We want a full-size decorative carriage for theme park streets: a fairy-tale taxi with a rounded yellow body, spoked wheels, a door each side, a driver's seat and footboard in front, and an advertising sign on the roof. The parks let the sign, and visitors take pictures with the carriage. Nobody rides in it, but they will climb on it. Seat and footboard must each take two adults, say 2.5 kN, even if both crowd to one end. Keep the seat top under 1.5 m. Parked, it mustn't roll when people push along it with 1.5 kN, and visitors mustn't be able to release it. The advertiser needs at least 1.6 x 0.4 m for lettering on each side.

It stands outside all year, so water mustn't collect in it. Staff move it a few times a season with a small tractor, and they have skates good for 1.5 t. The parking bay is 4.6 m long, the service gate is 2.7 m wide and 3.4 m high, and there are 150 mm kerbs that must pass between the wheels. For storms each park has a ground anchor under the middle of each axle, and stays that end in M16 pins. Tied down like that, the carriage has to stay put and keep its sign in gusts of 50 m/s. The doors are for staff only, to get at whatever is fixed inside; they should open at least 80 degrees and not blow about.

We'd sell about 3 a year, to order, at a middle price: it should look right from arm's length, but it's no museum piece. Our own scenery workshop builds it. There's no money for moulds or press tools, and board comes in 2440 x 1220 mm sheets.

The designer's answer:

**What the street does to it**

The people come first. Two adults on the seat are 2.5 kN, and if both crowd to one end about 2 kN goes to one side. I use 2 kN a side for everything under the seat and footboard, which also covers the program's 3 kN on each when that is spread evenly. With both places full and everyone to one side, a front wheel carries about 7 kN.

Then wind. At 50 m/s the pressure is about 1.56 kPa. Side on, body, sign and wheels show about 5 m², so with a shape factor of 1.3 the push is 10 kN, at roughly 1.5 m height: 15 kNm. A carriage of 1,290 kg on wheels 1.1 m from the middle resists 1,290 x 9.81 x 1.1 = 13.9 kNm. It can't stand a storm on weight alone, and with friction of 0.5 it would skid from about 40 m/s. The stays are needed, so the chassis gets proper eyes for them. The sign's share is about 2.5 kN; I design it for 3 kN.

**Rails that dip under a round belly**

The body is a U whose lowest point is 320 mm above ground, while the axles lie at 540 and 420 mm. A straight beam from axle to axle would cut through the belly. So two visible rails dip under the body, arch over the front axle and sweep up as horns, and they are the real structure.

Rolled box tube would be the simple way to make them, but the line has radii down to 30 mm and the depth changes along it. Instead each rail is a box of two laser-cut 5 mm cheeks and two 4 x 50 mm strips, rolled and welded in. At the dip it is about 109 mm deep. If the whole weight hung there, each rail would see 6.3 kN x 2.7 m / 4 = 4.3 kNm, or about 110 MPa; S235 yields at 235. The scrolls at the ends are bent bar that fills the box's mouth.

Tubes of 60 x 60 x 4 mm join the rails. Two of them carry the body on 50 mm pads, through four M12 bolts.

The axles are 76.1 x 8 mm tube in 12 mm hanger plates. From wheel to hanger is 520 mm, so 7 kN gives about 140 MPa. Sideways the front hangers are the softest link: 2.5 kN each over about 210 mm, from axle to rail, is about 175 MPa, even with no help from the axle. Under each axle end sits a 12 mm lug with an 18 mm hole for the M16 pins, also used for towing. At 12 kN its eye sees 31 MPa. Inside each rail, at the dip, a 12 mm plate has two more such eyes, for stays that run fore and aft.

I considered a steering turntable. It would have to carry the whole front axle and be locked against visitors, for a few moves a season. The staff have skates, so the front axle is fixed. The springs are bent strip, for show.

**Wheels that mostly stand still**

Each wheel has a turned hub, 12 tapered spokes turned from bar, and a rim of 45 x 45 x 4 mm box tube rolled to a hoop, all steel, welded and painted. Ball bearings would stand in one position through the rain for months. Two plastic flanged bushes don't rust, and at 7 kN the outer one sees about 5 MPa. They run on a stainless spindle of 39.75 mm, which takes 7 kN x 87 mm, about 100 MPa.

For parking, chocks can be kicked away, and a pin through the spokes fits only at some angles and leaves play. I put a slit 20 mm stainless band round each hub's tail, 110.6 mm bore on 110 mm, with an M10 bolt across the slit. It holds at any angle and needs a spanner. I estimate 250 Nm a wheel at 25 Nm on the bolt. Over radii of 0.54 and 0.42 m that is 2.1 kN for all four.

**A round body without a mould**

Moulded glass fibre would suit this shape, but there is no mould money and 3 a year wouldn't repay one. The U curves in one direction only, so I split it: flat sides of 18 mm plywood, and 2 mm steel skins rolled for front, belly and back. Both hang on a hidden cage of box tube with a rolled hoop at each side. A side is 2.16 x 1.67 m, more than a sheet, so it is routed in two halves that meet above and below the door. V grooves make it look planked, and a raised border follows the edge and takes the screws into the hoop.

The roof falls 1.5 degrees each way from a ridge. Its scalloped boards stand 10 mm off on spacers, so rain runs off the whole eave behind them. What gets in leaves by six 16 mm holes in the belly.

Each door is a hatch on two bought hinges, with a key-locking quarter-turn handle. The tongue climbs a ramped keeper and squeezes the sponge seal from 6 to 4 mm. A slotted friction stay brakes the door and stops it at 95 degrees.

**Sign and seat**

The 2 mm roof can't hold a sign. Two 76.1 x 4 mm posts stand on the ridge, 29 mm from a cross tube. At 3 kN a post takes 1.5 kN x 416 mm, about 40 MPa. The cross tube below is worse: 750 Nm, half to each side, about 80 MPa. The sign frame is welded tube whose end loops are welded to the posts, with 9 mm plywood faces.

The seat frame stands on scrolled 12 mm bar. The front volute is 60 mm wide, because at 30 mm the 2 kN would take it past yield. The footboard is three oak planks, 183 x 45 mm, on 16 mm bars between arch and horn. All 2.5 kN in the middle of one plank gives about 12 MPa.

**Putting it together**

Chassis, cage and wheels are each welded, then drilled where threads must line up, then painted. The cage is bolted on and the floor laid. Each side's rear half goes on with its door already hung, and slides forward so that the tongue passes behind its keeper. The stay goes in through the gap that the front half then closes. Roof boards, wheels, footboard, seat and sign follow.

**Against the brief**

- Bay and gate: met; 4.14 m long for 4.6 m, 2.38 m wide over the hub caps for 2.7 m, 3.02 m high for 3.4 m.
- Kerb: met; the rails clear the ground by 213 mm, and the kerb is 150 mm.
- Skates, 1.5 t: met at 1,290 kg.
- Tractor: met for a straight pull; even one that skids the wheels, 6.3 kN on two lugs, bends each with 3.2 kN x 35 mm, about 40 MPa.
- Seat under 1.5 m: met at 1.33 m.
- Seat load: to be tested. The volute alone would see about 180 MPa, and the rail's 4 mm top strip about 100 MPa. The bent bars share the load in a way I can only estimate, so I want a proof load before the first delivery.
- Footboard load: to be tested. The horn, taken as a lone cantilever, sees about 165 MPa. The bars under the planks overhang it by 130 mm, and 2 kN on the very front edge gives them about 120 MPa. At 12 mm thick instead of 16 they would see about 215 MPa, too near yield under climbers. It gets the same proof load.
- Parking push, 1.5 kN: to be tested; 2.1 kN estimated. Release by visitors: met against bare hands, since the bolts need a spanner.
- Board sheets: met; the longest board, at the roof's edge, is 2.32 m of the sheet's 2.44 m, and the widest, half a side, 1.08 m of 1.22 m.
- Lettering: met; 1.79 x 0.46 m a side, where 1.6 x 0.4 m is asked.
- Storm: side on, met by hand sums for sign, hangers and lugs, with the stays on. End on, met by hand sums with four more stays, which the buyer has still to confirm for the parks: about 3 m² takes some 6 kN, the brakes hold 2.1 kN, and even chocked wheels skid at 0.5 x 12.7 = 6.3 kN. So a stay runs from the eyes inside each rail to each anchor. Two of the four share the 6 kN; slanting, each pulls about 3.3 kN, and its eye sees 9 MPa. A door's tongue is too weak alone: suction of about 0.55 kN on it brings it to yield, and a gust of 50 m/s can bring 0.9 m² x 1.56 kPa = 1.4 kN. A thicker tongue alone would only pass this on: its half, 0.7 kN x 62 mm, puts about 160 MPa on the handle's 14 mm brass shaft, near yield. So two M6 x 30 screws, packed loose with the carriage, go through each door's free corners into sill and top rail. They leave the tongue at most about 5/8 of that half, 0.44 kN. At its square hole that is still about 300 MPa, past yield, so this point is not yet met: the tongue must become 8 mm thick instead of 5, which brings it to about 120 MPa, with about 100 MPa on the shaft. The screws stay in unless staff open the door, and so keep rain out of their holes.
- Water: met at the cushion, whose closed-cell foam can't soak up rain as 66 litres of open foam would; the rest is drained by design, to be hose-tested.
- Doors: opening met at 95 degrees, once the two storm screws are out; whether the stay's friction holds them in a breeze is to be tested.
- Middle price: not costed; material, bought parts and workshop hours must be added up before release.

I accept some weak spots. The carriage can't steer. The painted rims have no tyres and need touching up after a move. The hinge screws go into plywood edges, so they are 35 mm deep. The cushion is coated cloth over closed-cell foam, which sits harder; leather over open foam would need dressing, and a cover in long rain.

design.py (build123d, millimetres) builds the pieces and their assembly, and ends with product, the parts list, where each made piece names the folder of its shop programs. Its other words: bodies: what moves as one, the first standing still; joins: how the copies of a body hold; joints: a tree, each at 0 in the pose drawn; after: joints that move first; holds_by: the pair that keeps a setting, or hand, or load; stops: copies that meet at the end of a range; loops: pins that close a linkage; rolls: how it runs on the floor; order: each copy with the way it comes from, and how far; show: about six seconds of the product at work; along: threaded on before the wire is fixed; carries: the load of its use; yearly: how many are made in a year; spec: the ratings, loads, sizes and flows of such a product. Part 1 of 3:

FILE: design.py
"""Show carriage: welded steel chassis, wheels and cage, with a plywood body and a roof sign."""

from math import atan2, cos, degrees, hypot, radians, sin, sqrt

from build123d import *


# Flat pieces are drawn in XY as seen from the near side: x forward, y up, z outward.
# A tube is (width, height, wall), a bar (thickness, width), a bend (radius, degrees to the left).
HANDS = (1, -1)  # near side, far side
M5, M6, M8, M10, M12, M24 = 5, 6, 8, 10, 12, 24
CLEAR = {M5: 5.5, M6: 6.6, M8: 9, M10: 11, M12: 13.5, M24: 25}
SINK = 2.24  # head of an ISO 10642 screw, in diameters
DRILL_POINT = 0.3  # length of a 118 degree point, in diameters
PLY, PLATE, SHEET = 18, 12, 2
MITRED = (45, 45)
WELD_GAP = 0.05  # rings slide on loosely, and are welded where they lie against their tube
CUTTER_R = 6  # inside corners of routed pieces

# Wheels; along a hub, 0 is the plane of the spokes
WHEEL_Y, SPOKES = 1100, 12
REAR_X, REAR_R = -1300, 540
FRONT_X, FRONT_R = 1400, 420
RIM = (45, 45, 4)
SPOKE_ROOT_D, SPOKE_TIP_D = 32, 25
TENON_D, TENON_L, SOCKET_D, SOCKET_DEPTH = 19.8, 12, 20, 13
HUB_D, HUB_BAND, HUB_BEVEL = 150, 24, 8
NOSE_D, NOSE_Z, TAIL_D, TAIL_Z = 120, 70, 110, -85
SKIRT_BORE, SKIRT_Z = 80, -102  # the hub reaches over the spindle's shoulder
NUT_ROOM_D, NUT_ROOM_Z = 66, 25
BUSH_BORE, BUSH_D, BUSH_L, BUSH_FLANGE_D, BUSH_FLANGE = 40, 44, 30, 52, 2  # flanged plain bush
LEAD_IN, END_PLAY, THRUST_D, THRUST_T = 1, 0.6, 56, 4
CAP_T, CAP_BOSS_D, CAP_H = 8, 70, 20
CAP_SCREW_R, CAP_SCREWS, CAP_TAP_DEPTH = 47, 3, 14
AXLE_D, AXLE_WALL = 76.1, 8
JOURNAL_D, THREAD_L = 39.75, 38  # the plastic bushes have room to swell
SHOULDER_D, SHOULDER_L, PLUG_D, PLUG_L = 64, 17, 59.7, 110  # the tube's end stands round the shoulder for a fillet weld
PLUG_WELD_D, PLUG_WELD_IN = 16, 80
WASHER_LAND, RELIEF_D, RELIEF_L = 3, 20, 5
SHOULDER_Z = TAIL_Z - BUSH_FLANGE
JOURNAL_L = NUT_ROOM_Z + BUSH_FLANGE + END_PLAY - SHOULDER_Z
AXLE_L = 2 * (WHEEL_Y + SHOULDER_Z - SHOULDER_L)
COLLAR_D, COLLAR_WALL, COLLAR_L = 101.6, 12, 60  # under the mock springs
LUG_Y, LUG_L, LUG_DROP, LUG_R, LUG_HOLE_D = 890, 110, 35, 25, 18  # eyes for M16 storm stays to ground anchors, and for towing

# Parking brakes: a slit band, fixed to the axle, which its lock bolt draws shut on the hub's tail at any angle
BAND_BORE, BAND_D, BAND_T, BAND_SLIT, BAND_BLEND = 110.6, 140, 20, 6, 6
BAND_EARS, BAND_TOP, BAND_FOOT_W, BAND_FOOT_L, BRAKE_PLATE_D = 70, 86, 60, 105, 104
BAND_SCREWS = [(-16, -88), (16, -88)]  # tightened while the band is shut, which centres it
LOCK_Y, LOCK_BOLT_L, LOCK_PITCH, LOCK_TURNS = 73, 90, 1.5, 2  # backed off, the bolt jams its stop nut against the band
BAND_Z = SHOULDER_Z - SHOULDER_L

# Perch rails: boxes of two cheeks and two strips, whose ends hold the scrolls
RAIL_Y, CHEEK_T = 610, 5
STRIP, SCROLL_BAR, S_BAR = (4, 50), (25, 50), (25, 25)
TAIL_X, TAIL_TOP, HORN_X, HORN_TOP, SCROLL_LAP = -1565, 1240, 2282, 850, 25
MOUTH = (SCROLL_BAR[0] + STRIP[0]) / 2
FOOT_SLOPE = 33
ARCH_TOP, ARCH_DROP = 843, 330
ARCH_SHOULDER = Vector(1555, ARCH_TOP)
ARCH_FOOT = ARCH_SHOULDER + Vector(0, -ARCH_DROP).rotate(Axis.Z, FOOT_SLOPE)
TOP_CORNERS = [(TAIL_X + MOUTH, TAIL_TOP), (TAIL_X + MOUTH, 1100), (-1150, 695), (-40, 30), (1315, ARCH_TOP),
               ARCH_SHOULDER, ARCH_FOOT, (1880, 580), (HORN_X - MOUTH, 765), (HORN_X - MOUTH, HORN_TOP)]
TOP_RADII = [260, 800, 1750, 400, 90, 30, 600, 90]
BOTTOM_CORNERS = [(TAIL_X - MOUTH, TAIL_TOP), (TAIL_X - MOUTH, 1060), (-1260, 545), (-50, -45), (1440, 685),
                  (1680, 420), (1970, 475), (HORN_X + MOUTH, 710), (HORN_X + MOUTH, HORN_TOP)]
BOTTOM_RADII = [480, 700, 2300, 200, 120, 700, 200]
SCROLL_LEAD, HORN_R, TAIL_R = 30, 200, 235
HORN_BENDS = [SCROLL_LEAD, (HORN_R, 90 + FOOT_SLOPE), 140, (140, 57), (90, 90), (62, 90), (48, 90), (40, 80)]
TAIL_BENDS = [SCROLL_LEAD, (TAIL_R, -90), (150, -74), 400]
S_DOWN = [(100, 150), 64, (130, -150), (85, -90), (75, -120), (45, -110)]
S_BACK = [(110, -100), (75, -90)]
CROSS_MEMBER = (60, 60, 4)
CROSS_MEMBER_AT = [(-1000, 510, -28), (1240, 690, 27)]  # x, height, angle
CROSS_MEMBER_L = 2 * (RAIL_Y - CHEEK_T) - STRIP[1]
HANGER_W, HANGER_BORE, FRONT_HANGER_REACH, REAR_HANGER_REACH, REAR_HANGER_LEAN = 124, 77, 330, 140, -40
HANGER_DROP = (HANGER_BORE - AXLE_D) / 2 - WELD_GAP
STORM_EYE_X, STORM_PLATE_Z = 80, 240  # inside each rail's dip, an eye for a stay to each axle's ground anchor
BODY_PAD, BODY_PAD_L, VENT_D = (40, 50), 80, 5  # the body stands on pads, so that its bearers lie wholly on the cheeks

# Mock elliptic springs over both axles
LEAF_BAR, LEAF_Y, LEAF_HALF, LEAF_TAB, LEAF_RISE, LEAF_RADII = (10, 40), 790, 400, 55, 175, [40, 560, 40]
LEAF_CURL_LAP = 20
STUB_D, STUB_ANGLE = 42, 6

# Footboard
FOOT_BAR, FOOT_REACH = (16, 50), 130
PLANK_L, PLANK_W, PLANK_T, PLANK_R, PLANK_GAP, PLANKS = 1480, 183, 45, 5, 6, 3

# Seat
SEAT_X, SEAT_L, SEAT_Z, SEAT_TUBE = 1278, 556, 1120, (40, 40, 5)
DECK_T, DECK_LIP, DECK_SCREW_Y = 12, 10, (-500, 0, 500)
SEAT_BAR, VOLUTE_BAR = (12, 30), (12, 60)
LEG_X, LEG_BENDS = 1080, [20, (90, 105), 70, (300, -25), 136, (55, -49), 30]
SWEEP_X, SWEEP_BENDS = 1420, [20, (129, 31), 205, (160, 59), (80, 180), (65, 150), (45, 150), (28, 120)]
VOLUTE_X, VOLUTE_UP, VOLUTE_DOWN = 1500, [40, (85, -110), (50, -150), (30, -150)], [(58, 130), (40, 150), (25, 140)]
CURL_X, CURL_ANGLE, CURL_BENDS = 1160, 17, [25, (38, 180), (28, 150), (20, 110)]
CUSHION_X, CUSHION_W, CUSHION_L, CUSHION_H, CUSHION_R, CUSHION_CORNER = 1348, 400, 1200, 162, 45, 50
COVER_T, COVER_LAP = 1, 25
CUSHION_SCREWS = [(x, y) for x in (-110, 110) for y in (-450, 450)]

# Body: a U of a belly arc, two flank arcs and straight ends
BODY_Y, BODY_BOTTOM, BODY_TOP = 900, 320, 1985
BELLY_R, BELLY_ANGLE, FLANK_R = 900, 55, 1900
BORDER_W, BORDER_T = 45, 9
GROOVE_PITCH, GROOVE_DEPTH = 65, 3
SKIN_IN, SKIN_W = 10, 2 * (BODY_Y - PLY)  # steel under the paint
DRAIN_D, DRAIN_Y, DRAIN_ANGLES = 16, 300, (-17, 0, 17)  # at the lowest line, and uphill of each mount tube
CAGE, RIDGE, RIDGE_L, CAGE_TOP, HOOP_TOP = (40, 40, 3), (40, 80, 4), 2240, 1990, 1989
HOOP, TOP_RAIL, DOOR_POST, FLOOR_TUBE = (40, 40, 5), (120, 40, 5), (70, 40, 5), (40, 40, 5)  # walls that hold an M5 thread
DOOR_POST_X, SILL = 395, DOOR_POST
MOUNT_TUBE, MOUNT_ANGLE, MOUNT_Y, MOUNT_BOLT_L = (60, 40, 5), 15, 480, 180
SLEEVE_D, SLEEVE_WALL, SLEEVE_HOLE_D = 22, 4, 22.3  # keep the mount bolts from crushing the tubes
HOOP_SCREWS = (0.03, 0.21, 0.4, 0.58, 0.77, 0.96)  # parts of the way up a hoop
POST_SCREW_X, POST_SCREWS, HEADER_SCREW = 410, (820, 1350, 1820), (60, 1928)
FLOOR_W, FLOOR_L, FLOOR_GAP, FLOOR_SCREW_X, FLOOR_SCREW_Y = 712, 1670, 16, 60, 600  # two boards that pass through a door
FLOOR_Z = 747.8  # level with the lowest cross tubes, which bear the outer edges
SILL_TOP = FLOOR_Z + PLY
CAGE_Y = BODY_Y - PLY - HOOP[1] / 2
CROSS_TUBE_L = 2 * CAGE_Y - HOOP[1]
HOOP_IN = SKIN_IN + SHEET + HOOP[0] / 2
BODY_X = FLANK_R - (FLANK_R - BELLY_R) * sin(radians(BELLY_ANGLE))
FLANK_TOP = BODY_BOTTOM + BELLY_R + (FLANK_R - BELLY_R) * cos(radians(BELLY_ANGLE))

# Roof
ROOF_X, ROOF_Y, ROOF_FALL, EAVE_FLANGE, GABLE_FLANGE = 1128, 955, 1.5, 40, 65
FASCIA_GAP, SPACER_D = 10, 30  # rain runs off the whole eave, behind the fascia
FASCIA_T, FASCIA_Z, FASCIA_H, SCALLOP_H, SIDE_SCALLOPS, END_SCALLOPS = 22, 1910, 170, 40, 16, 13
FASCIA_SCREW_Z, SIDE_FASCIA_SCREWS, END_FASCIA_SCREWS = 1965, (-1080, -540, 0, 540, 1080), (-870, -290, 290, 870)

# Doors and windows
DOOR_X, DOOR_BOTTOM, DOOR_TOP, DOOR_GAP, DOOR_SWING = 386, 730, 1900, 4, 95  # the door's seams
SEAL_W, SEAL_T, SEAL_GAP, SEAL_IN = 10, 6, 4, 4  # sponge on the door's back, which the latch squeezes to the gap
WINDOW_W, WINDOW_H, WINDOW_Z, WINDOW_FRAME = 600, 430, 1580, 62
LOBE_X, LOBE_Z, LOBE_SPAN, LOBE_W, LOBE_FRAME, LOBE_FRAME_T = 700, 1545, 324, 120, 22, 12
FRAME_BEVEL = 4
REBATE_W, REBATE_DEPTH, PANE_LAP, PANE_T, DARK_PANE_T = 7, 6, 5, 5, 3
DIAMOND_W, DIAMOND_H, LATTICE_BAR = 54, 81, 7
BOX_W, BOX_H, BOX_D, BOX_T, BOX_FLANGE = 630, 454, 85, 1.5, 32
BOX_SCREWS = [(x, y) for x in (-250, 250) for y in (-247, 247)]
CURTAIN_T, PLEAT_R, PLEAT_FLAT, PLEATS, CURTAIN_H, CURTAIN_HEM = 0.5, 13, 16, 10, 440, 110
CURTAIN_HEAD, ROD_Y, ROD_Z, ROD_L, ROD_HOLE_D = 50, 205, 32, 650, 7
PLAQUE_W, PLAQUE_H, PLAQUE_Y = 220, 110, -55
HINGE_L, HINGE_W, HINGE_T, KNUCKLE_D, KNUCKLES, HINGE_PIN_D = 80, 30, 1.8, 8, 5, 4.5  # butt hinge
HINGE_HOLE_D, HINGE_SINK_D, HINGE_HOLE_X, HINGE_HOLES = 4.6, 8.4, 20, (-30, 0, 30)
HINGE_OUT, HINGE_SCREW_L, HINGE_SCREW_SUNK, HINGE_Z = 13, 35, 0.2, (950, 1700)
LATCH_X, LATCH_Z, LATCH_D, ROSE_D, ROSE_T, LEVER_D, LEVER_L, LEVER_OUT = 285, 1245, 22, 44, 5, 14, 100, 32
LATCH_SQUARE, LATCH_BARREL, LATCH_FLATS, LATCH_ROOM = 8, 40, 20, 0.5
TONGUE_L, TONGUE_W, TONGUE_T, LATCH_GRIP = 70, 30, 5, 50
KEEPER_T, KEEPER_H, KEEPER_DEPTH, KEEPER_RAMP = 20, 100, 24, 7  # a ramp on the front door post draws the door in
STAY_W, STAY_T, STAY_SLOT, STAY_PIN_D, STAY_PIN_L = 24, 6, 8.5, 8, 10  # a friction stay holds the door open and ends its swing
STAY_DOOR_X, STAY_SILL_X, STAY_POST_D, STAY_POST_H = -140, -60, 20, 15
BRACKET_LEG, BRACKET_T, BRACKET_L, BRACKET_SCREW_X, BRACKET_SCREW_UP = 50, 8, 60, 18, 12
HINGE_PILOT_DEPTH, FRAME_PILOT_DEPTH = 35, 14
STORM_SCREW_X, STORM_SCREW_Z = 325, (751, 1882)  # for loose M6x30 screws into sill and top rail; they are out when a door moves, so not drawn
PILOT = {4: 2.8, 4.2: 3, 4.8: 3.4}  # for screws that cut their thread in wood
JAMB_X = DOOR_X + KNUCKLE_D

# Sign
SIGN_POST_X, SIGN_POST_D, SIGN_POST_WALL = 1020, 76.1, 4
SIGN_Z, SIGN_H, SIGN_TUBE, SIGN_TOP_GAP = 2470, 620, (80, 60, 3), 10
LOOP_D, LOOP_WALL, LOOP_H, LOOPS = 88.9, 6, 90, 4
BATTEN, BATTEN_X, FACE_T, FACE_ROOM, FACE_SCREW_Y = (30, 20), (-850, -425, 0, 425, 850), 9, 2, 170
PAD_L, PAD_W, PAD_BOLTS = 130, 170, [(x, y) for x in (-42, 42) for y in (-62, 62)]
FINIAL_SPIGOT_D, FINIAL_SPIGOT_L = 67, 60
FINIAL_BASE_D, FINIAL_BASE_H, FINIAL_BLEND = 170, 25, 8
COVE_D, COVE_BOTTOM, COVE_TOP, COVE_R = 80, 60, 90, 25
ACORN_CUP_D, ACORN_CUP_Z, ACORN_CUP_R, ACORN_LIP_R = 130, 130, 50, 25
ACORN_D, ACORN_Z, ACORN_R, FINIAL_H = 108, 150, 85, 225
LOOP_SHIFT = (LOOP_D - SIGN_POST_D) / 2 - LOOP_WALL - WELD_GAP
SIGN_L = 2 * (SIGN_POST_X + LOOP_SHIFT) - LOOP_D
SIGN_FOOT_Z = CAGE_TOP + RIDGE[0] + PLATE
SIGN_POST_L = SIGN_Z + SIGN_H / 2 + SIGN_TOP_GAP - SIGN_FOOT_Z - PLATE

ON_FLOOR = (Align.CENTER, Align.CENTER, Align.MIN)
UNDER = (Align.CENTER, Align.CENTER, Align.MAX)


# ---------------------------------------------------------------- lines and stock

def scroll(start, heading, ahead, behind=()):
    """Straights and bends that run from start along heading, and from there backward."""
    with BuildLine() as line:
        for angle, steps in ((heading, ahead), (heading + 180, behind)):
            point, way = Vector(start), Vector(1, 0).rotate(Axis.Z, angle)
            for step in steps:
                edge = JernArc(point, way, *step) if isinstance(step, tuple) else Line(point, point + way * step)
                point, way = edge @ 1, edge % 1
    return line.wire()


def rounded(corners, radius):
    with BuildLine() as line:
        FilletPolyline(*corners, radius=radius)
    return line.wire()


def flank_line(inset, top):
    """The body's outline from the end of the belly up to top, inset from the edge of the sides."""
    start = Vector(0, BODY_BOTTOM + BELLY_R) + Vector(0, inset - BELLY_R).rotate(Axis.Z, BELLY_ANGLE)
    return scroll(start, BELLY_ANGLE, [(FLANK_R - inset, 90 - BELLY_ANGLE), top - FLANK_TOP])


def u_line(inset, top, whole=False):
    """The front half of the body's outline, or the whole U."""
    belly, flank = (BELLY_R - inset, BELLY_ANGLE), [(FLANK_R - inset, 90 - BELLY_ANGLE), top - FLANK_TOP]
    if whole:
        return scroll((inset - BODY_X, top), -90, [*flank[::-1], (belly[0], 2 * BELLY_ANGLE), *flank])
    return scroll((0, BODY_BOTTOM + inset), 0, [belly, *flank])


def on_belly(angle, inset):
    """A place on the belly, with y pointing inward."""
    return Pos(0, BODY_BOTTOM + BELLY_R) * Rot(0, 0, angle) * Pos(0, inset - BELLY_R)


def box_section(width, height, wall):
    with BuildSketch() as section:
        RectangleRounded(width, height, 2 * wall)
        RectangleRounded(width - 2 * wall, height - 2 * wall, wall, mode=Mode.SUBTRACT)
    return section.sketch


def bent(line, stock):
    """Bar, sheet or tube that follows a line in XY."""
    way = line % 0
    with BuildPart() as piece:
        with BuildSketch(Plane(line @ 0, x_dir=Vector(0, 0, 1).cross(way), z_dir=way)):
            add(box_section(*stock)) if len(stock) == 3 else Rectangle(*stock)
        sweep(path=line)
    return piece.part


def box_tube(tube, length, mitres=(0, 0)):
    """Along z, centred; length is on its axis, and positive mitres shorten the +x side."""
    with BuildPart() as piece:
        extrude(box_section(*tube).face(), amount=length / 2 + tube[0], both=True)
        for end, mitre in zip((-1, 1), mitres):
            cut = Plane((0, 0, end * length / 2), z_dir=(sin(radians(mitre)), 0, end * cos(radians(mitre))))
            split(bisect_by=cut, keep=Keep.BOTTOM)
    return piece.part


def round_tube(diameter, wall, length):
    with BuildPart() as piece:
        Cylinder(diameter / 2, length)
        Hole(diameter / 2 - wall)
    return piece.part


def blind_hole(diameter, depth):
    """Goes in along -z, and ends in the drill's point."""
    with BuildPart() as hole:
        with BuildSketch(Plane.XZ):
            Polygon((0, 0), (diameter / 2, 0), (diameter / 2, -depth), (0, -depth - DRILL_POINT * diameter), align=None)
        revolve(axis=Axis.Z)
    return hole.part


def drilled(blank, places, diameter, depth):
    """Holes that go in along -z of each place."""
    with BuildPart() as piece:
        add(blank)
        with Locations(*places):
            Cylinder(diameter / 2, depth, align=UNDER, mode=Mode.SUBTRACT)
    return piece.part


def countersunk(size, thickness):
    """Inside a builder: holes for countersunk screws at the current places."""
    CounterSinkHole(CLEAR[size] / 2, SINK * size / 2, thickness, counter_sink_angle=90)


def tube_face(tube, spots, turn=0):
    """Places (across, along) on a box tube's +y face, or on the face that turn brings there."""
    half = tube[0 if turn % 180 else 1] / 2
    return [Rot(0, 0, turn) * Pos(x, half, z) * Rot(-90, 0, 0) for x, z in spots]


# ---------------------------------------------------------------- wheels

def spoke_length(radius):
    """From the shoulder to the tip, whose edge just clears the rim."""
    return round(sqrt((radius - RIM[0]) ** 2 - (SPOKE_TIP_D / 2) ** 2) - HUB_D / 2 - 0.1, 1)


def rim_line(radius):
    return Wire.make_circle(radius - RIM[0] / 2)


SPOKE_SEATS = [Rot(0, 0, 360 / SPOKES * i) * Pos(0, HUB_D / 2) * Rot(-90, 0, 0) for i in range(SPOKES)]
LOCK_SEAT = Pos(BAND_EARS / 2, LOCK_Y, BAND_T / 2) * Rot(0, 90, 0)
PLUG_WELD_HOLES = [Pos(AXLE_D / 2, 0, end * (AXLE_L / 2 - PLUG_WELD_IN)) * Rot(0, 90, 0) for end in (-1, 1)]
CAP_HOLES = PolarLocations(CAP_SCREW_R, CAP_SCREWS, 90).locations
HUB_OUTLINE = [(TAIL_D / 2, SKIRT_Z), (TAIL_D / 2, -HUB_BAND - HUB_BEVEL), (HUB_D / 2 - HUB_BEVEL, -HUB_BAND - HUB_BEVEL),
               (HUB_D / 2, -HUB_BAND), (HUB_D / 2, HUB_BAND), (NOSE_D / 2, HUB_BAND + (HUB_D - NOSE_D) / 2), (NOSE_D / 2, NOSE_Z)]


def make_rim(radius):
    with BuildPart() as rim:
        with BuildSketch(Plane.XZ), Locations((radius - RIM[0] / 2, 0)):
            add(box_section(*RIM))
        revolve(axis=Axis.Z)
    return rim.part


def make_rear_rim():
    return make_rim(REAR_R)


def make_front_rim():
    return make_rim(FRONT_R)


def make_spoke(radius):
    with BuildPart() as spoke:
        Cone(SPOKE_ROOT_D / 2, SPOKE_TIP_D / 2, spoke_length(radius), align=ON_FLOOR)
        Cylinder(TENON_D / 2, TENON_L, align=UNDER)
    return spoke.part


def make_rear_spoke():
    return make_spoke(REAR_R)


def make_front_spoke():
    return make_spoke(FRONT_R)


def make_hub():
    with BuildPart() as hub:
        with BuildSketch(Plane.XZ):
            Polygon(*HUB_OUTLINE, (NUT_ROOM_D / 2, NOSE_Z), (NUT_ROOM_D / 2, NUT_ROOM_Z), (BUSH_D / 2, NUT_ROOM_Z),
                    (BUSH_D / 2, TAIL_Z), (SKIRT_BORE / 2, TAIL_Z), (SKIRT_BORE / 2, SKIRT_Z), align=None)
        revolve(axis=Axis.Z)
        chamfer(hub.edges().filter_by(GeomType.CIRCLE).group_by(SortBy.RADIUS)[0], LEAD_IN)
        with Locations(*SPOKE_SEATS):
            add(blind_hole(SOCKET_D, SOCKET_DEPTH), mode=Mode.SUBTRACT)
        with Locations((0, 0, NOSE_Z)), Locations(*CAP_HOLES):
            add(blind_hole(M6, CAP_TAP_DEPTH), mode=Mode.SUBTRACT)
    return hub.part


def make_hub_cap():
    with BuildPart() as cap:
        Cylinder(NOSE_D / 2, CAP_T, align=ON_FLOOR)
        fillet(cap.edges().sort_by(Axis.Z)[-1], CAP_T / 2)
        Cylinder(CAP_BOSS_D / 2, CAP_H, align=ON_FLOOR)
        fillet(cap.edges().sort_by(Axis.Z)[-1], CAP_T)
        with Locations((0, 0, CAP_T)), Locations(*CAP_HOLES):
            countersunk(M6, CAP_T)
    return cap.part


def make_thrust_washer():
    with BuildPart() as washer:
        Cylinder(THRUST_D / 2, THRUST_T, align=ON_FLOOR)
        Hole(CLEAR[M24] / 2)
    return washer.part

def make_spindle():
    with BuildPart() as spindle:
        Cylinder(PLUG_D / 2, SHOULDER_L + PLUG_L, align=UNDER)
        Cylinder(SHOULDER_D / 2, SHOULDER_L, align=UNDER)
        Cylinder(JOURNAL_D / 2, JOURNAL_L, align=ON_FLOOR)
        chamfer(spindle.edges().sort_by(Axis.Z)[-1], LEAD_IN)
        with Locations((0, 0, JOURNAL_L)):
            Cylinder(M24 / 2, WASHER_LAND, align=ON_FLOOR)
            Cylinder(RELIEF_D / 2, THREAD_L, align=ON_FLOOR)
        with Locations((0, 0, JOURNAL_L + THREAD_L)):
            Cylinder(M24 / 2, THREAD_L - WASHER_LAND - RELIEF_L, align=UNDER)
        chamfer(spindle.edges().sort_by(Axis.Z)[-1], (M24 - RELIEF_D) / 2)
    return spindle.part


def make_axle():
    return drilled(round_tube(AXLE_D, AXLE_WALL, AXLE_L), PLUG_WELD_HOLES, PLUG_WELD_D, AXLE_D)


def make_collar():
    return round_tube(COLLAR_D, COLLAR_WALL, COLLAR_L)

def make_anchor_lug():
    """Its edge on the x axis lies along the underside of the axle."""
    with BuildPart() as lug:
        with BuildSketch() as outline:
            Polygon((-LUG_L / 2, 0), (-LUG_R, -LUG_DROP - LUG_R), (LUG_R, -LUG_DROP - LUG_R), (LUG_L / 2, 0), align=None)
            fillet(outline.vertices().group_by(Axis.Y)[0], LUG_R)
            with Locations((0, -LUG_DROP)):
                Circle(LUG_HOLE_D / 2, mode=Mode.SUBTRACT)
        extrude(amount=PLATE)
    return lug.part


def footed_disc(diameter, ears=False):
    """The outline of a brake band or its plate."""
    with BuildSketch() as outline:
        Circle(diameter / 2)
        Rectangle(BAND_FOOT_W, BAND_FOOT_L, align=(Align.CENTER, Align.MAX))
        if ears:
            Rectangle(BAND_EARS, BAND_TOP, align=(Align.CENTER, Align.MIN))
        fillet([v for v in outline.vertices() if v.Y < -1], BAND_BLEND)
    return outline.sketch


def make_brake_plate():
    with BuildPart() as plate:
        with BuildSketch():
            add(footed_disc(BRAKE_PLATE_D))
            with Locations((0, -HANGER_DROP)):
                Circle(HANGER_BORE / 2, mode=Mode.SUBTRACT)
            with Locations(*BAND_SCREWS):
                Circle(M8 / 2, mode=Mode.SUBTRACT)
        extrude(amount=PLATE)
    return plate.part


def make_brake_band():
    with BuildPart() as band:
        with BuildSketch():
            add(footed_disc(BAND_D, ears=True))
            Circle(BAND_BORE / 2, mode=Mode.SUBTRACT)
            Rectangle(BAND_SLIT, BAND_TOP, align=(Align.CENTER, Align.MIN), mode=Mode.SUBTRACT)
            with Locations(*BAND_SCREWS):
                Circle(CLEAR[M8] / 2, mode=Mode.SUBTRACT)
        extrude(amount=BAND_T)
        with Locations(LOCK_SEAT):
            CounterBoreHole(M10 / 2, CLEAR[M10] / 2, BAND_EARS / 2)
    return band.part


# ---------------------------------------------------------------- chassis

TOP_LINE = rounded(TOP_CORNERS, TOP_RADII)
BOTTOM_LINE = rounded(BOTTOM_CORNERS, BOTTOM_RADII)
HORN_LINE = scroll((HORN_X, HORN_TOP - SCROLL_LAP), 90, HORN_BENDS)
TAIL_LINE = scroll((TAIL_X, TAIL_TOP - SCROLL_LAP), 90, TAIL_BENDS)
S_LINE = scroll((TAIL_X + TAIL_R, TAIL_TOP - SCROLL_LAP + SCROLL_LEAD + TAIL_R - S_BAR[0]), 180, S_DOWN, S_BACK)
LEAF_LINE = rounded([(x, LEAF_BAR[0] / 2 + rise) for x, rise in
                     ((-LEAF_HALF, 0), (LEAF_TAB - LEAF_HALF, 0), (0, LEAF_RISE), (LEAF_HALF - LEAF_TAB, 0), (LEAF_HALF, 0))], LEAF_RADII)
LEAF_CROWN = (LEAF_LINE @ 0.5).Y
STUB_L = LEAF_Y + LEAF_BAR[1] / 2 - RAIL_Y - STRIP[1] / 2 - CHEEK_T
BEARER_HOLES = tube_face(CROSS_MEMBER, [(0, -MOUNT_Y), (0, MOUNT_Y)])
BEARER_VENT = tube_face(CROSS_MEMBER, [(0, 0)], turn=180)

# The footboard's slope: 0 is where it leaves the horn's curve, on the scroll's upper face
FOOT_SLOPE_AT = Pos(HORN_X - HORN_R, HORN_TOP - SCROLL_LAP + SCROLL_LEAD) * Rot(0, 0, FOOT_SLOPE) * Pos(0, HORN_R + SCROLL_BAR[0] / 2)
FOOT_BEARER_L = round(FOOT_REACH - (FOOT_SLOPE_AT.inverse() * Pos(ARCH_SHOULDER)).position.X - STRIP[0] / 2, 1)
PLANK_X = [-PLANK_W / 2 - i * (PLANK_W + PLANK_GAP) for i in range(PLANKS)]
PLANK_HOLES = [Pos(0, hand * RAIL_Y, PLANK_T) for hand in HANDS]
FOOT_BEARER_HOLES = [Pos(x, FOOT_BAR[0]) * Rot(-90, 0, 0) for x in PLANK_X]


def make_rail_cheek():
    """Its edge stops halfway across the strips, which leaves a corner for the weld."""
    with BuildPart() as cheek:
        with BuildSketch():
            with BuildLine():
                add([TOP_LINE, BOTTOM_LINE])
                Line(TOP_CORNERS[0], BOTTOM_CORNERS[0])
                Line(TOP_CORNERS[-1], BOTTOM_CORNERS[-1])
            make_face()
        extrude(amount=CHEEK_T, dir=(0, 0, 1))
    return cheek.part


def make_top_strip():
    return bent(TOP_LINE, STRIP)


def make_bottom_strip():
    return bent(BOTTOM_LINE, STRIP)


def make_horn_scroll():
    return bent(HORN_LINE, SCROLL_BAR)


def make_tail_scroll():
    return bent(TAIL_LINE, SCROLL_BAR)


def make_s_scroll():
    return bent(S_LINE, S_BAR)


def make_hanger(reach):
    """A plate round the axle, which laps the rail's inner cheek."""
    with BuildPart() as hanger:
        with BuildSketch():
            SlotCenterPoint((0, reach / 2), (0, 0), HANGER_W)
            Circle(HANGER_BORE / 2, mode=Mode.SUBTRACT)
        extrude(amount=PLATE)
    return hanger.part


def make_rear_hanger():
    return make_hanger(REAR_HANGER_REACH)


def make_front_hanger():
    return make_hanger(FRONT_HANGER_REACH)


def make_storm_plate():
    """Its edge on the x axis lies along the inside of a rail."""
    with BuildPart() as plate:
        with BuildSketch() as outline:
            Rectangle(2 * (STORM_EYE_X + LUG_R), LUG_DROP + LUG_R, align=(Align.CENTER, Align.MAX))
            fillet(outline.vertices().group_by(Axis.Y)[0], LUG_R)
            with Locations((-STORM_EYE_X, -LUG_DROP), (STORM_EYE_X, -LUG_DROP)):
                Circle(LUG_HOLE_D / 2, mode=Mode.SUBTRACT)
        extrude(amount=PLATE)
    return plate.part


def make_cross_member():
    return box_tube(CROSS_MEMBER, CROSS_MEMBER_L)


def make_body_bearer():
    bearer = drilled(make_cross_member(), BEARER_HOLES, SLEEVE_HOLE_D, CROSS_MEMBER[1])
    return drilled(bearer, BEARER_VENT, VENT_D, CROSS_MEMBER[2])


def make_body_pad():
    with BuildPart() as pad:
        Box(BODY_PAD[0], BODY_PAD_L, BODY_PAD[1], align=ON_FLOOR)
        Hole(CLEAR[M12] / 2)
    return pad.part


def make_bearer_sleeve():
    return round_tube(SLEEVE_D, SLEEVE_WALL, CROSS_MEMBER[1])


def make_mock_leaf():
    return bent(LEAF_LINE, LEAF_BAR)


def make_leaf_stub():
    with BuildPart() as stub:
        Cylinder(STUB_D / 2, STUB_L)
    return stub.part


def make_foot_bearer():
    with BuildPart() as bearer:
        Box(FOOT_BEARER_L, *FOOT_BAR, align=(Align.MAX, Align.MIN, Align.CENTER))
        with Locations(*FOOT_BEARER_HOLES):
            Hole(M8 / 2)
    return bearer.part


def make_foot_plank():
    with BuildPart() as plank:
        Box(PLANK_W, PLANK_L, PLANK_T, align=ON_FLOOR)
        fillet(plank.edges().filter_by(Axis.Y), PLANK_R)
        with Locations(*PLANK_HOLES):
            countersunk(M8, PLANK_T)
    return plank.part


# ---------------------------------------------------------------- seat

SCROLL_TOP = SEAT_Z - SEAT_BAR[0] / 2
VOLUTE_R = (SEAT_Z - ARCH_TOP - STRIP[0] / 2 - SEAT_BAR[0]) / 2
LEG_LINE = scroll((LEG_X, SCROLL_TOP), 180, LEG_BENDS)
SWEEP_LINE = scroll((SWEEP_X, SCROLL_TOP), 180, SWEEP_BENDS)
VOLUTE_LINE = scroll((VOLUTE_X, SCROLL_TOP), 180, [(VOLUTE_R, 180), *VOLUTE_DOWN], VOLUTE_UP)
CURL_LINE = scroll((0, SEAT_BAR[0] / 2), 0, CURL_BENDS)
SEAT_END_L = SEAT_L - SEAT_TUBE[0]
SEAT_RAIL_HOLES = tube_face(SEAT_TUBE, [(0, y) for y in DECK_SCREW_Y])
DECK_SCREWS = [(end * SEAT_END_L / 2, y) for end in (-1, 1) for y in DECK_SCREW_Y]
DECK_CUSHION_HOLES = [(x + CUSHION_X - SEAT_X, y) for x, y in CUSHION_SCREWS]
DECK_TOP = SEAT_Z + SEAT_TUBE[1] + DECK_T
PAD_SIZE = (CUSHION_W - 2 * COVER_T, CUSHION_L - 2 * COVER_T, CUSHION_CORNER - COVER_T)
FOAM_H, FOAM_R = CUSHION_H - 2 * COVER_T - PLY, CUSHION_R - COVER_T


def make_seat_leg():
    return bent(LEG_LINE, SEAT_BAR)


def make_seat_sweep():
    return bent(SWEEP_LINE, SEAT_BAR)


def make_seat_volute():
    return bent(VOLUTE_LINE, VOLUTE_BAR)


def make_curl():
    return bent(CURL_LINE, SEAT_BAR)


def make_seat_end():
    return box_tube(SEAT_TUBE, SEAT_END_L, MITRED)


def make_seat_rail():
    return drilled(box_tube(SEAT_TUBE, 2 * RAIL_Y, MITRED), SEAT_RAIL_HOLES, M5, SEAT_TUBE[2])


def make_seat_deck():
    with BuildPart() as deck:
        with BuildSketch():
            RectangleRounded(SEAT_L + 2 * DECK_LIP, 2 * RAIL_Y + SEAT_TUBE[0] + 2 * DECK_LIP, DECK_LIP)
            with Locations(*DECK_CUSHION_HOLES):
                Circle(CLEAR[M5] / 2, mode=Mode.SUBTRACT)
        extrude(amount=-DECK_T)
        with Locations(*DECK_SCREWS):
            countersunk(M5, DECK_T)
    return deck.part


def make_cushion_board():
    with BuildPart() as board:
        with BuildSketch():
            RectangleRounded(*PAD_SIZE)
            with Locations(*CUSHION_SCREWS):
                Circle(PILOT[4.8] / 2, mode=Mode.SUBTRACT)
        extrude(amount=-PLY)
    return board.part


def pillow(width, length, corner, height, radius):
    with BuildPart() as block:
        with BuildSketch():
            RectangleRounded(width, length, corner)
        extrude(amount=height)
        fillet(block.edges().group_by(Axis.Z)[-1], radius)
    return block.part


def make_cushion_foam():
    return pillow(*PAD_SIZE, FOAM_H, FOAM_R)


def cushion_pad():
    return Pos(0, 0, COVER_T) * pillow(*PAD_SIZE, FOAM_H + PLY, FOAM_R)


def make_cushion_cover():
    """Stretched over foam and board, tucked at the corners and turned under."""
    with BuildPart() as cover:
        add(pillow(CUSHION_W, CUSHION_L, CUSHION_CORNER, CUSHION_H, CUSHION_R))
        add(cushion_pad(), mode=Mode.SUBTRACT)
        with BuildSketch():
            RectangleRounded(CUSHION_W - 2 * COVER_LAP, CUSHION_L - 2 * COVER_LAP, CUSHION_CORNER - COVER_LAP)
        extrude(amount=COVER_T, mode=Mode.SUBTRACT)
    return cover.part


# ---------------------------------------------------------------- cage, skins and roof

HOOP_LINE = u_line(HOOP_IN, HOOP_TOP, whole=True)
HOOP_SPOTS = [tuple(u_line(HOOP_IN, HOOP_TOP) @ part)[:2] for part in HOOP_SCREWS]
HOOP_HOLES = [Pos(end * x, y, HOOP[1] / 2) for end in (-1, 1) for x, y in HOOP_SPOTS]
TOP_RAIL_L = 2 * (BODY_X - HOOP_IN) - HOOP[0]
TOP_RAIL_Z = CAGE_TOP - TOP_RAIL[0] / 2
TOP_RAIL_HOLES = tube_face(TOP_RAIL, [(TOP_RAIL_Z - HEADER_SCREW[1], end * HEADER_SCREW[0]) for end in (-1, 1)])
HOOP_INSIDE_R = BELLY_R - HOOP_IN - HOOP[0] / 2
DOOR_POST_FEET = [BODY_BOTTOM + BELLY_R - sqrt(HOOP_INSIDE_R ** 2 - (DOOR_POST_X + end * DOOR_POST[0] / 2) ** 2) for end in (-1, 1)]
DOOR_POST_MITRE = round(degrees(atan2(DOOR_POST_FEET[1] - DOOR_POST_FEET[0], DOOR_POST[0])), 1)
DOOR_POST_L = round(CAGE_TOP - TOP_RAIL[0] - sum(DOOR_POST_FEET) / 2, 1)
DOOR_POST_Z = CAGE_TOP - TOP_RAIL[0] - DOOR_POST_L / 2
DOOR_POST_HOLES = tube_face(DOOR_POST, [(POST_SCREW_X - DOOR_POST_X, z - DOOR_POST_Z) for z in POST_SCREWS])
SILL_L = 2 * DOOR_POST_X - DOOR_POST[0]
SILL_HOLES = tube_face(SILL, [(SILL_TOP - SILL[0] / 2 - STORM_SCREW_Z[0], end * STORM_SCREW_X) for end in (-1, 1)])  # fit either side
HEADER_HOLES = tube_face(TOP_RAIL, [(TOP_RAIL_Z - STORM_SCREW_Z[1], end * STORM_SCREW_X) for end in (-1, 1)])
MOUNT_TUBE_HOLES = tube_face(MOUNT_TUBE, [(0, -MOUNT_Y), (0, MOUNT_Y)])
FLOOR_TUBE_HOLES = tube_face(FLOOR_TUBE, [(0, -FLOOR_SCREW_Y), (0, FLOOR_SCREW_Y)])
FLOOR_SCREWS = [(FLOOR_SCREW_X, y) for y in (-FLOOR_SCREW_Y, FLOOR_SCREW_Y)]
SKIN_MID = SKIN_IN + SHEET / 2
BELLY_LINE = scroll(on_belly(-BELLY_ANGLE, SKIN_MID).position, -BELLY_ANGLE, [(BELLY_R - SKIN_MID, 2 * BELLY_ANGLE)])
FLANK_LINE = flank_line(SKIN_MID, HOOP_TOP)
BELLY_BOLT_HOLES = [on_belly(end * MOUNT_ANGLE, SKIN_IN) * Pos(0, 0, y) * Rot(90, 0, 0) for end in (-1, 1) for y in (-MOUNT_Y, MOUNT_Y)]
BELLY_DRAIN_HOLES = [on_belly(angle, SKIN_IN) * Pos(0, 0, y) * Rot(90, 0, 0) for angle in DRAIN_ANGLES for y in (-DRAIN_Y, DRAIN_Y)]

# A roof half lies in XY with its ridge edge on the x axis and its eave toward -y
ROOF_BEARS_Y = BODY_Y - PLY - 1.5 * TOP_RAIL[2]
ROOF_SLOPE_AT = Pos(0, -ROOF_BEARS_Y, CAGE_TOP) * Rot(ROOF_FALL, 0, 0) * Pos(0, (ROOF_BEARS_Y - RIDGE[1] / 2) / cos(radians(ROOF_FALL)), SHEET / 2)
ROOF_W = (ROOF_Y - SHEET / 2 + ROOF_SLOPE_AT.position.Y) / cos(radians(ROOF_FALL))
EAVE_LINE = rounded([(0, 0), (ROOF_W, 0), Vector(ROOF_W, 0) + Vector(0, -EAVE_FLANGE).rotate(Axis.Z, ROOF_FALL)], 1.5 * SHEET)
GABLE_LINE = rounded([(end * (ROOF_X - SHEET / 2), y) for end, y in ((-1, -GABLE_FLANGE), (-1, 0), (1, 0), (1, -GABLE_FLANGE))], 1.5 * SHEET)
EAVE_L, GABLE_L = 2 * (ROOF_X - 3 * SHEET), round(ROOF_W - 3 * SHEET)
ROOF_HOLES = [ROOF_SLOPE_AT.inverse() * place for place in
              [Pos(x, -ROOF_Y, FASCIA_SCREW_Z) * Rot(90, 0, 0) for x in SIDE_FASCIA_SCREWS]
              + [Pos(end * ROOF_X, y, FASCIA_SCREW_Z) * Rot(0, end * 90, 0) for end in (-1, 1) for y in END_FASCIA_SCREWS if y < 0]]
SIDE_FASCIA_HOLES, END_FASCIA_HOLES = ([(x, FASCIA_SCREW_Z - FASCIA_Z) for x in row] for row in (SIDE_FASCIA_SCREWS, END_FASCIA_SCREWS))


def make_hoop():
    return drilled(bent(HOOP_LINE, HOOP), HOOP_HOLES, M5, HOOP[2])


def make_top_rail():
    rail = drilled(box_tube(TOP_RAIL, TOP_RAIL_L), TOP_RAIL_HOLES, M5, TOP_RAIL[2])
    return drilled(rail, HEADER_HOLES, M6, 2 * TOP_RAIL[2])


def make_door_post():
    return drilled(box_tube(DOOR_POST, DOOR_POST_L, (DOOR_POST_MITRE, 0)), DOOR_POST_HOLES, M5, DOOR_POST[1])


def make_sill():
    return drilled(box_tube(SILL, SILL_L), SILL_HOLES, M6, SILL[2])


def make_cross_tube():
    return box_tube(CAGE, CROSS_TUBE_L)


def make_mount_tube():
    return drilled(box_tube(MOUNT_TUBE, CROSS_TUBE_L), MOUNT_TUBE_HOLES, SLEEVE_HOLE_D, MOUNT_TUBE[1])


def make_mount_sleeve():
    return round_tube(SLEEVE_D, SLEEVE_WALL, MOUNT_TUBE[1])


def make_floor_tube():
    return drilled(box_tube(FLOOR_TUBE, CROSS_TUBE_L), FLOOR_TUBE_HOLES, M5, FLOOR_TUBE[2])


def make_ridge():
    return box_tube(RIDGE, RIDGE_L)


def make_ridge_cap():
    """Its edge stops halfway across the tube's wall, which leaves a corner for the weld; the vent lies at the bottom."""
    width, height, wall = RIDGE
    with BuildPart() as cap:
        with BuildSketch():
            RectangleRounded(width - wall, height - wall, 1.5 * wall)
            with Locations((width / 2 - wall - VENT_D / 2, 0)):
                Circle(VENT_D / 2, mode=Mode.SUBTRACT)
        extrude(amount=SHEET)
    return cap.part


def make_pad(hole):
    with BuildPart() as pad:
        with BuildSketch():
            RectangleRounded(PAD_L, PAD_W, PLATE)
            with Locations(*PAD_BOLTS):
                Circle(hole / 2, mode=Mode.SUBTRACT)
        extrude(amount=PLATE)
    return pad.part


def make_sign_pad():
    return make_pad(M12)

def make_belly_skin():
    skin = drilled(bent(BELLY_LINE, (SHEET, SKIN_W)), BELLY_BOLT_HOLES, CLEAR[M12], 2 * SHEET)
    return drilled(skin, BELLY_DRAIN_HOLES, DRAIN_D, 2 * SHEET)


def make_end_skin():
    return bent(FLANK_LINE, (SHEET, SKIN_W))


def make_roof_half():
    with BuildPart() as roof:
        add(Rot(0, 0, -90) * Rot(90, 0, 0) * bent(EAVE_LINE, (SHEET, EAVE_L)))
        add(Pos(0, -GABLE_L / 2) * Rot(90, 0, 0) * bent(GABLE_LINE, (SHEET, GABLE_L)))
        with Locations(*ROOF_HOLES):
            Hole(CLEAR[M5] / 2, 2 * SHEET)
    return roof.part


def make_floor():
    with BuildPart() as floor:
        with BuildSketch(), Locations(((FLOOR_GAP + FLOOR_W) / 2, 0)):
            RectangleRounded(FLOOR_W, FLOOR_L, CUTTER_R)
        extrude(amount=-PLY)
        with Locations(*FLOOR_SCREWS):
            countersunk(M5, PLY)
    return floor.part


def make_fascia(length, scallops, screws):
    pitch = length / scallops
    radius = (pitch ** 2 / 4 + SCALLOP_H ** 2) / (2 * SCALLOP_H)
    with BuildPart() as fascia:
        with BuildSketch() as outline:
            with Locations((0, FASCIA_H - radius)), GridLocations(pitch, 0, scallops, 1):
                Circle(radius)
            Rectangle(length, FASCIA_H, align=(Align.CENTER, Align.MIN), mode=Mode.INTERSECT)
            Rectangle(length, FASCIA_H - SCALLOP_H, align=(Align.CENTER, Align.MIN))
            fillet([v for v in outline.vertices() if abs(v.X) < length / 2 - 1], CUTTER_R)
        extrude(amount=-FASCIA_T)
        with Locations(*screws):
            countersunk(M5, FASCIA_T)
    return fascia.part


def make_side_fascia():
    return make_fascia(2 * (ROOF_X + FASCIA_GAP + FASCIA_T), SIDE_SCALLOPS, SIDE_FASCIA_HOLES)


def make_end_fascia():
    return make_fascia(2 * (ROOF_Y + FASCIA_GAP), END_SCALLOPS, END_FASCIA_HOLES)


def make_fascia_spacer():
    return make_washer(CLEAR[M5], SPACER_D, FASCIA_GAP)


# ---------------------------------------------------------------- sides, doors and windows

SIDE_SCREWS = [*[(POST_SCREW_X, z) for z in POST_SCREWS], HEADER_SCREW]
SIDE_GROOVES = [GROOVE_PITCH * (i + 0.5) for i in range(int(BODY_X / GROOVE_PITCH))]
DOOR_GROOVES = [end * x for end in (-1, 1) for x in SIDE_GROOVES if x < DOOR_X]
FRAME_PILOTS = [Pos(x, y, -PLY) * Rot(180, 0, 0) for x, y in BOX_SCREWS]

STAY_Z, STAY_IN = SILL_TOP + STAY_POST_H, BODY_Y + SEAL_GAP - PLY - CAGE_Y  # its seat's height, and its line behind the door
BRACKET_HOLES = [Pos(end * BRACKET_SCREW_X, STAY_IN, BRACKET_SCREW_UP) * Rot(-90, 0, 0) for end in (-1, 1)]
STAY_ENDS = [Vector(x + DOOR_X + KNUCKLE_D / 2, CAGE_Y - BODY_Y - HINGE_OUT) for x in (STAY_DOOR_X, STAY_SILL_X)]  # from the hinges
STAY_SHUT, STAY_OPEN = (round((STAY_ENDS[1] - STAY_ENDS[0].rotate(Axis.Z, swing)).length, 1) for swing in (0, DOOR_SWING))
BOX_FLAT_W, BOX_FLAT_H = BOX_W - 6 * BOX_T, BOX_H - 6 * BOX_T
BOX_RIM = BOX_D - BOX_T
BOX_HAT_HALF = [(BOX_H / 2, 0), (BOX_H / 2, BOX_RIM), (BOX_H / 2 + BOX_FLANGE, BOX_RIM)]
BOX_HAT_LINE = rounded([(-x, y) for x, y in BOX_HAT_HALF[::-1]] + BOX_HAT_HALF, 1.5 * BOX_T)
BOX_WALL_LINE = rounded([(end * BOX_W / 2, y) for end, y in ((-1, BOX_RIM), (-1, 0), (1, 0), (1, BOX_RIM))], 1.5 * BOX_T)
PLEAT_LINE = scroll((0, -PLEAT_FLAT / 2), 90, [PLEAT_FLAT, (PLEAT_R, -180), PLEAT_FLAT, (PLEAT_R, 180)] * (PLEATS // 2) + [PLEAT_FLAT])
CURTAIN_W = 2 * PLEAT_R * PLEATS


def hinge_pilots(x, way, proud=0):
    """Places on the edge at x, which looks along way."""
    return [Pos(x, z + y, HINGE_OUT - HINGE_HOLE_X - proud) * Rot(0, way * 90, 0) for z in HINGE_Z for y in HINGE_HOLES]


def window_shape(grow):
    with BuildSketch() as shape:
        RectangleRounded(WINDOW_W + 2 * grow, WINDOW_H + 2 * grow, CUTTER_R)
    return shape.sketch


def lobe_shape(grow):
    with BuildSketch() as shape:
        for angle in (0, 90):
            SlotOverall(LOBE_SPAN + 2 * grow, LOBE_W + 2 * grow, rotation=angle)
        fillet(shape.vertices().sort_by_distance((0, 0, 0))[:4], CUTTER_R)
    return shape.sketch


def latch_shape(room):
    """The barrel's flats keep it from turning in the door."""
    with BuildSketch() as shape:
        Circle((LATCH_D + room) / 2)
        Rectangle(LATCH_FLATS + room, 2 * LATCH_D, mode=Mode.INTERSECT)
    return shape.sketch


def planked(outline, grooves, opening, at):
    """Plywood with V grooves, and a window with the rebate for its pane; the outer face is z = 0."""
    with BuildPart() as panel:
        extrude(outline.face(), amount=PLY, dir=(0, 0, -1))
        with BuildSketch(Plane.XZ), Locations(*[(x, 0) for x in grooves]):
            RegularPolygon(GROOVE_DEPTH, 4)
        extrude(amount=-BODY_TOP, mode=Mode.SUBTRACT)
        for grow, depth in ((REBATE_W, REBATE_DEPTH), (0, PLY)):
            with BuildSketch(), Locations(at):
                add(opening(grow))
            extrude(amount=-depth, mode=Mode.SUBTRACT)
    return panel.part


def half_u(inset):
    edge = u_line(inset, BODY_TOP)
    with BuildSketch() as shape:
        with BuildLine():
            add(edge)
            Polyline(edge @ 1, (0, BODY_TOP), edge @ 0)
        make_face()
    return shape.sketch


def side_outline(end):
    with BuildSketch() as outline:
        add(half_u(0))
        with Locations((0, (DOOR_TOP + DOOR_BOTTOM) / 2)):
            RectangleRounded(2 * JAMB_X, DOOR_TOP - DOOR_BOTTOM + 2 * DOOR_GAP, CUTTER_R, mode=Mode.SUBTRACT)
        if end < 0:
            mirror(about=Plane.YZ, mode=Mode.REPLACE)
    return outline.sketch


def make_side(end, hinged):
    """The right (1) or left (-1) half of a side, seen from outside."""
    with BuildPart() as side:
        add(planked(side_outline(end), [end * x for x in SIDE_GROOVES], lobe_shape, (end * LOBE_X, LOBE_Z)))
        with Locations(*[(end * x, y) for x, y in SIDE_SCREWS]):
            countersunk(M5, PLY)
        with Locations(*[(end * x, y) for x, y in HOOP_SPOTS]):
            Hole(CLEAR[M5] / 2)
        if hinged:
            with Locations(*hinge_pilots(end * JAMB_X, -end)):
                add(blind_hole(PILOT[4], HINGE_PILOT_DEPTH), mode=Mode.SUBTRACT)
    return side.part


def make_near_front_side():
    return make_side(1, False)


def make_near_rear_side():
    return make_side(-1, True)


def make_far_front_side():
    return make_side(-1, False)


def make_far_rear_side():
    return make_side(1, True)


def make_border(end):
    """The screws of the side go through it into the hoop."""
    with BuildPart() as border:
        with BuildSketch():
            add(half_u(0))
            add(half_u(BORDER_W), mode=Mode.SUBTRACT)
            if end < 0:
                mirror(about=Plane.YZ, mode=Mode.REPLACE)
        extrude(amount=BORDER_T, dir=(0, 0, -1))
        with Locations(*[(end * x, y) for x, y in HOOP_SPOTS]):
            countersunk(M5, BORDER_T)
    return border.part


def make_left_border():
    return make_border(-1)


def make_right_border():
    return make_border(1)


def door_outline(inset=0):
    with BuildSketch() as outline, Locations((0, (DOOR_TOP + DOOR_BOTTOM) / 2)):
        RectangleRounded(2 * (DOOR_X - inset), DOOR_TOP - DOOR_BOTTOM - 2 * inset, CUTTER_R)
    return outline.sketch


def bracket_screws(hand):
    return [(hand * STAY_DOOR_X + end * BRACKET_SCREW_X, STAY_Z + BRACKET_SCREW_UP) for end in (-1, 1)]


def make_door(hand):
    """A hatch for staff, who lift the floor to reach the body bolts"""
    with BuildPart() as door:
        add(planked(door_outline(), DOOR_GROOVES, window_shape, (0, WINDOW_Z)))
        with BuildSketch(), Locations((hand * LATCH_X, LATCH_Z)):
            add(latch_shape(LATCH_ROOM))
        extrude(amount=-PLY, mode=Mode.SUBTRACT)
        with Locations((0, WINDOW_Z)), Locations(*BOX_SCREWS):
            Hole(CLEAR[M5] / 2)
        with Locations(*hinge_pilots(-hand * DOOR_X, -hand, SEAL_GAP)):
            add(blind_hole(PILOT[4], HINGE_PILOT_DEPTH), mode=Mode.SUBTRACT)
        with Locations(*bracket_screws(hand), *[(hand * STORM_SCREW_X, z) for z in STORM_SCREW_Z]):
            countersunk(M6, PLY)
    return door.part


def make_near_door():
    return make_door(1)


def make_far_door():
    return make_door(-1)


def make_frame(shape, width, thickness):
    with BuildPart() as frame:
        with BuildSketch():
            add(shape(width))
            add(shape(0), mode=Mode.SUBTRACT)
        extrude(amount=-thickness)
        chamfer(frame.edges().group_by(Axis.Z)[-1], FRAME_BEVEL)
    return frame.part


def make_window_frame():
    with BuildPart() as frame:
        add(make_frame(window_shape, WINDOW_FRAME, PLY))
        with Locations(*FRAME_PILOTS):
            add(blind_hole(PILOT[4.2], FRAME_PILOT_DEPTH), mode=Mode.SUBTRACT)
    return frame.part


def make_lobed_frame():
    return make_frame(lobe_shape, LOBE_FRAME, LOBE_FRAME_T)


def make_window_pane():
    with BuildPart() as pane:
        extrude(window_shape(PANE_LAP).face(), amount=PANE_T)
    return pane.part


def make_lobed_pane():
    with BuildPart() as pane:
        extrude(lobe_shape(PANE_LAP).face(), amount=DARK_PANE_T, dir=(0, 0, 1))
    return pane.part


def make_lattice():
    shrink = 1 - LATTICE_BAR * hypot(1 / DIAMOND_W, 1 / DIAMOND_H)
    w, h = shrink * DIAMOND_W / 2, shrink * DIAMOND_H / 2
    with BuildSketch() as lights:
        with GridLocations(DIAMOND_W, DIAMOND_H, 7, 5):
            Polygon((w, 0), (0, h), (-w, 0), (0, -h))
        with GridLocations(DIAMOND_W, DIAMOND_H, 6, 4):
            Polygon((w, 0), (0, h), (-w, 0), (0, -h))
        add(lobe_shape(0), mode=Mode.INTERSECT)
    with BuildPart() as lattice:
        with BuildSketch():
            add(lobe_shape(PANE_LAP))
            add([light for light in lights.faces() if light.area > w * h / 4], mode=Mode.SUBTRACT)
        extrude(amount=SHEET, dir=(0, 0, 1))
    return lattice.part


def make_backing_box():
    """Its back lies in XY, and its walls rise to the door."""
    with BuildPart() as box:
        add(Rot(0, 0, 90) * Rot(90, 0, 0) * bent(BOX_HAT_LINE, (BOX_T, BOX_FLAT_W)))
        add(Rot(90, 0, 0) * bent(BOX_WALL_LINE, (BOX_T, BOX_FLAT_H)))
        with Locations(*BOX_SCREWS):
            Hole(CLEAR[M5] / 2)
        with Locations(Pos(0, ROD_Y, BOX_D - ROD_Z) * Rot(0, 90, 0)):
            Hole(ROD_HOLE_D / 2)
    return box.part


def curtain_drop(x):
    """How far the cloth hangs at x from its outer edge: it is cut away as if drawn aside"""
    return CURTAIN_H - (CURTAIN_H - CURTAIN_HEAD) * max(x - CURTAIN_HEM, 0) / (CURTAIN_W - CURTAIN_HEM)
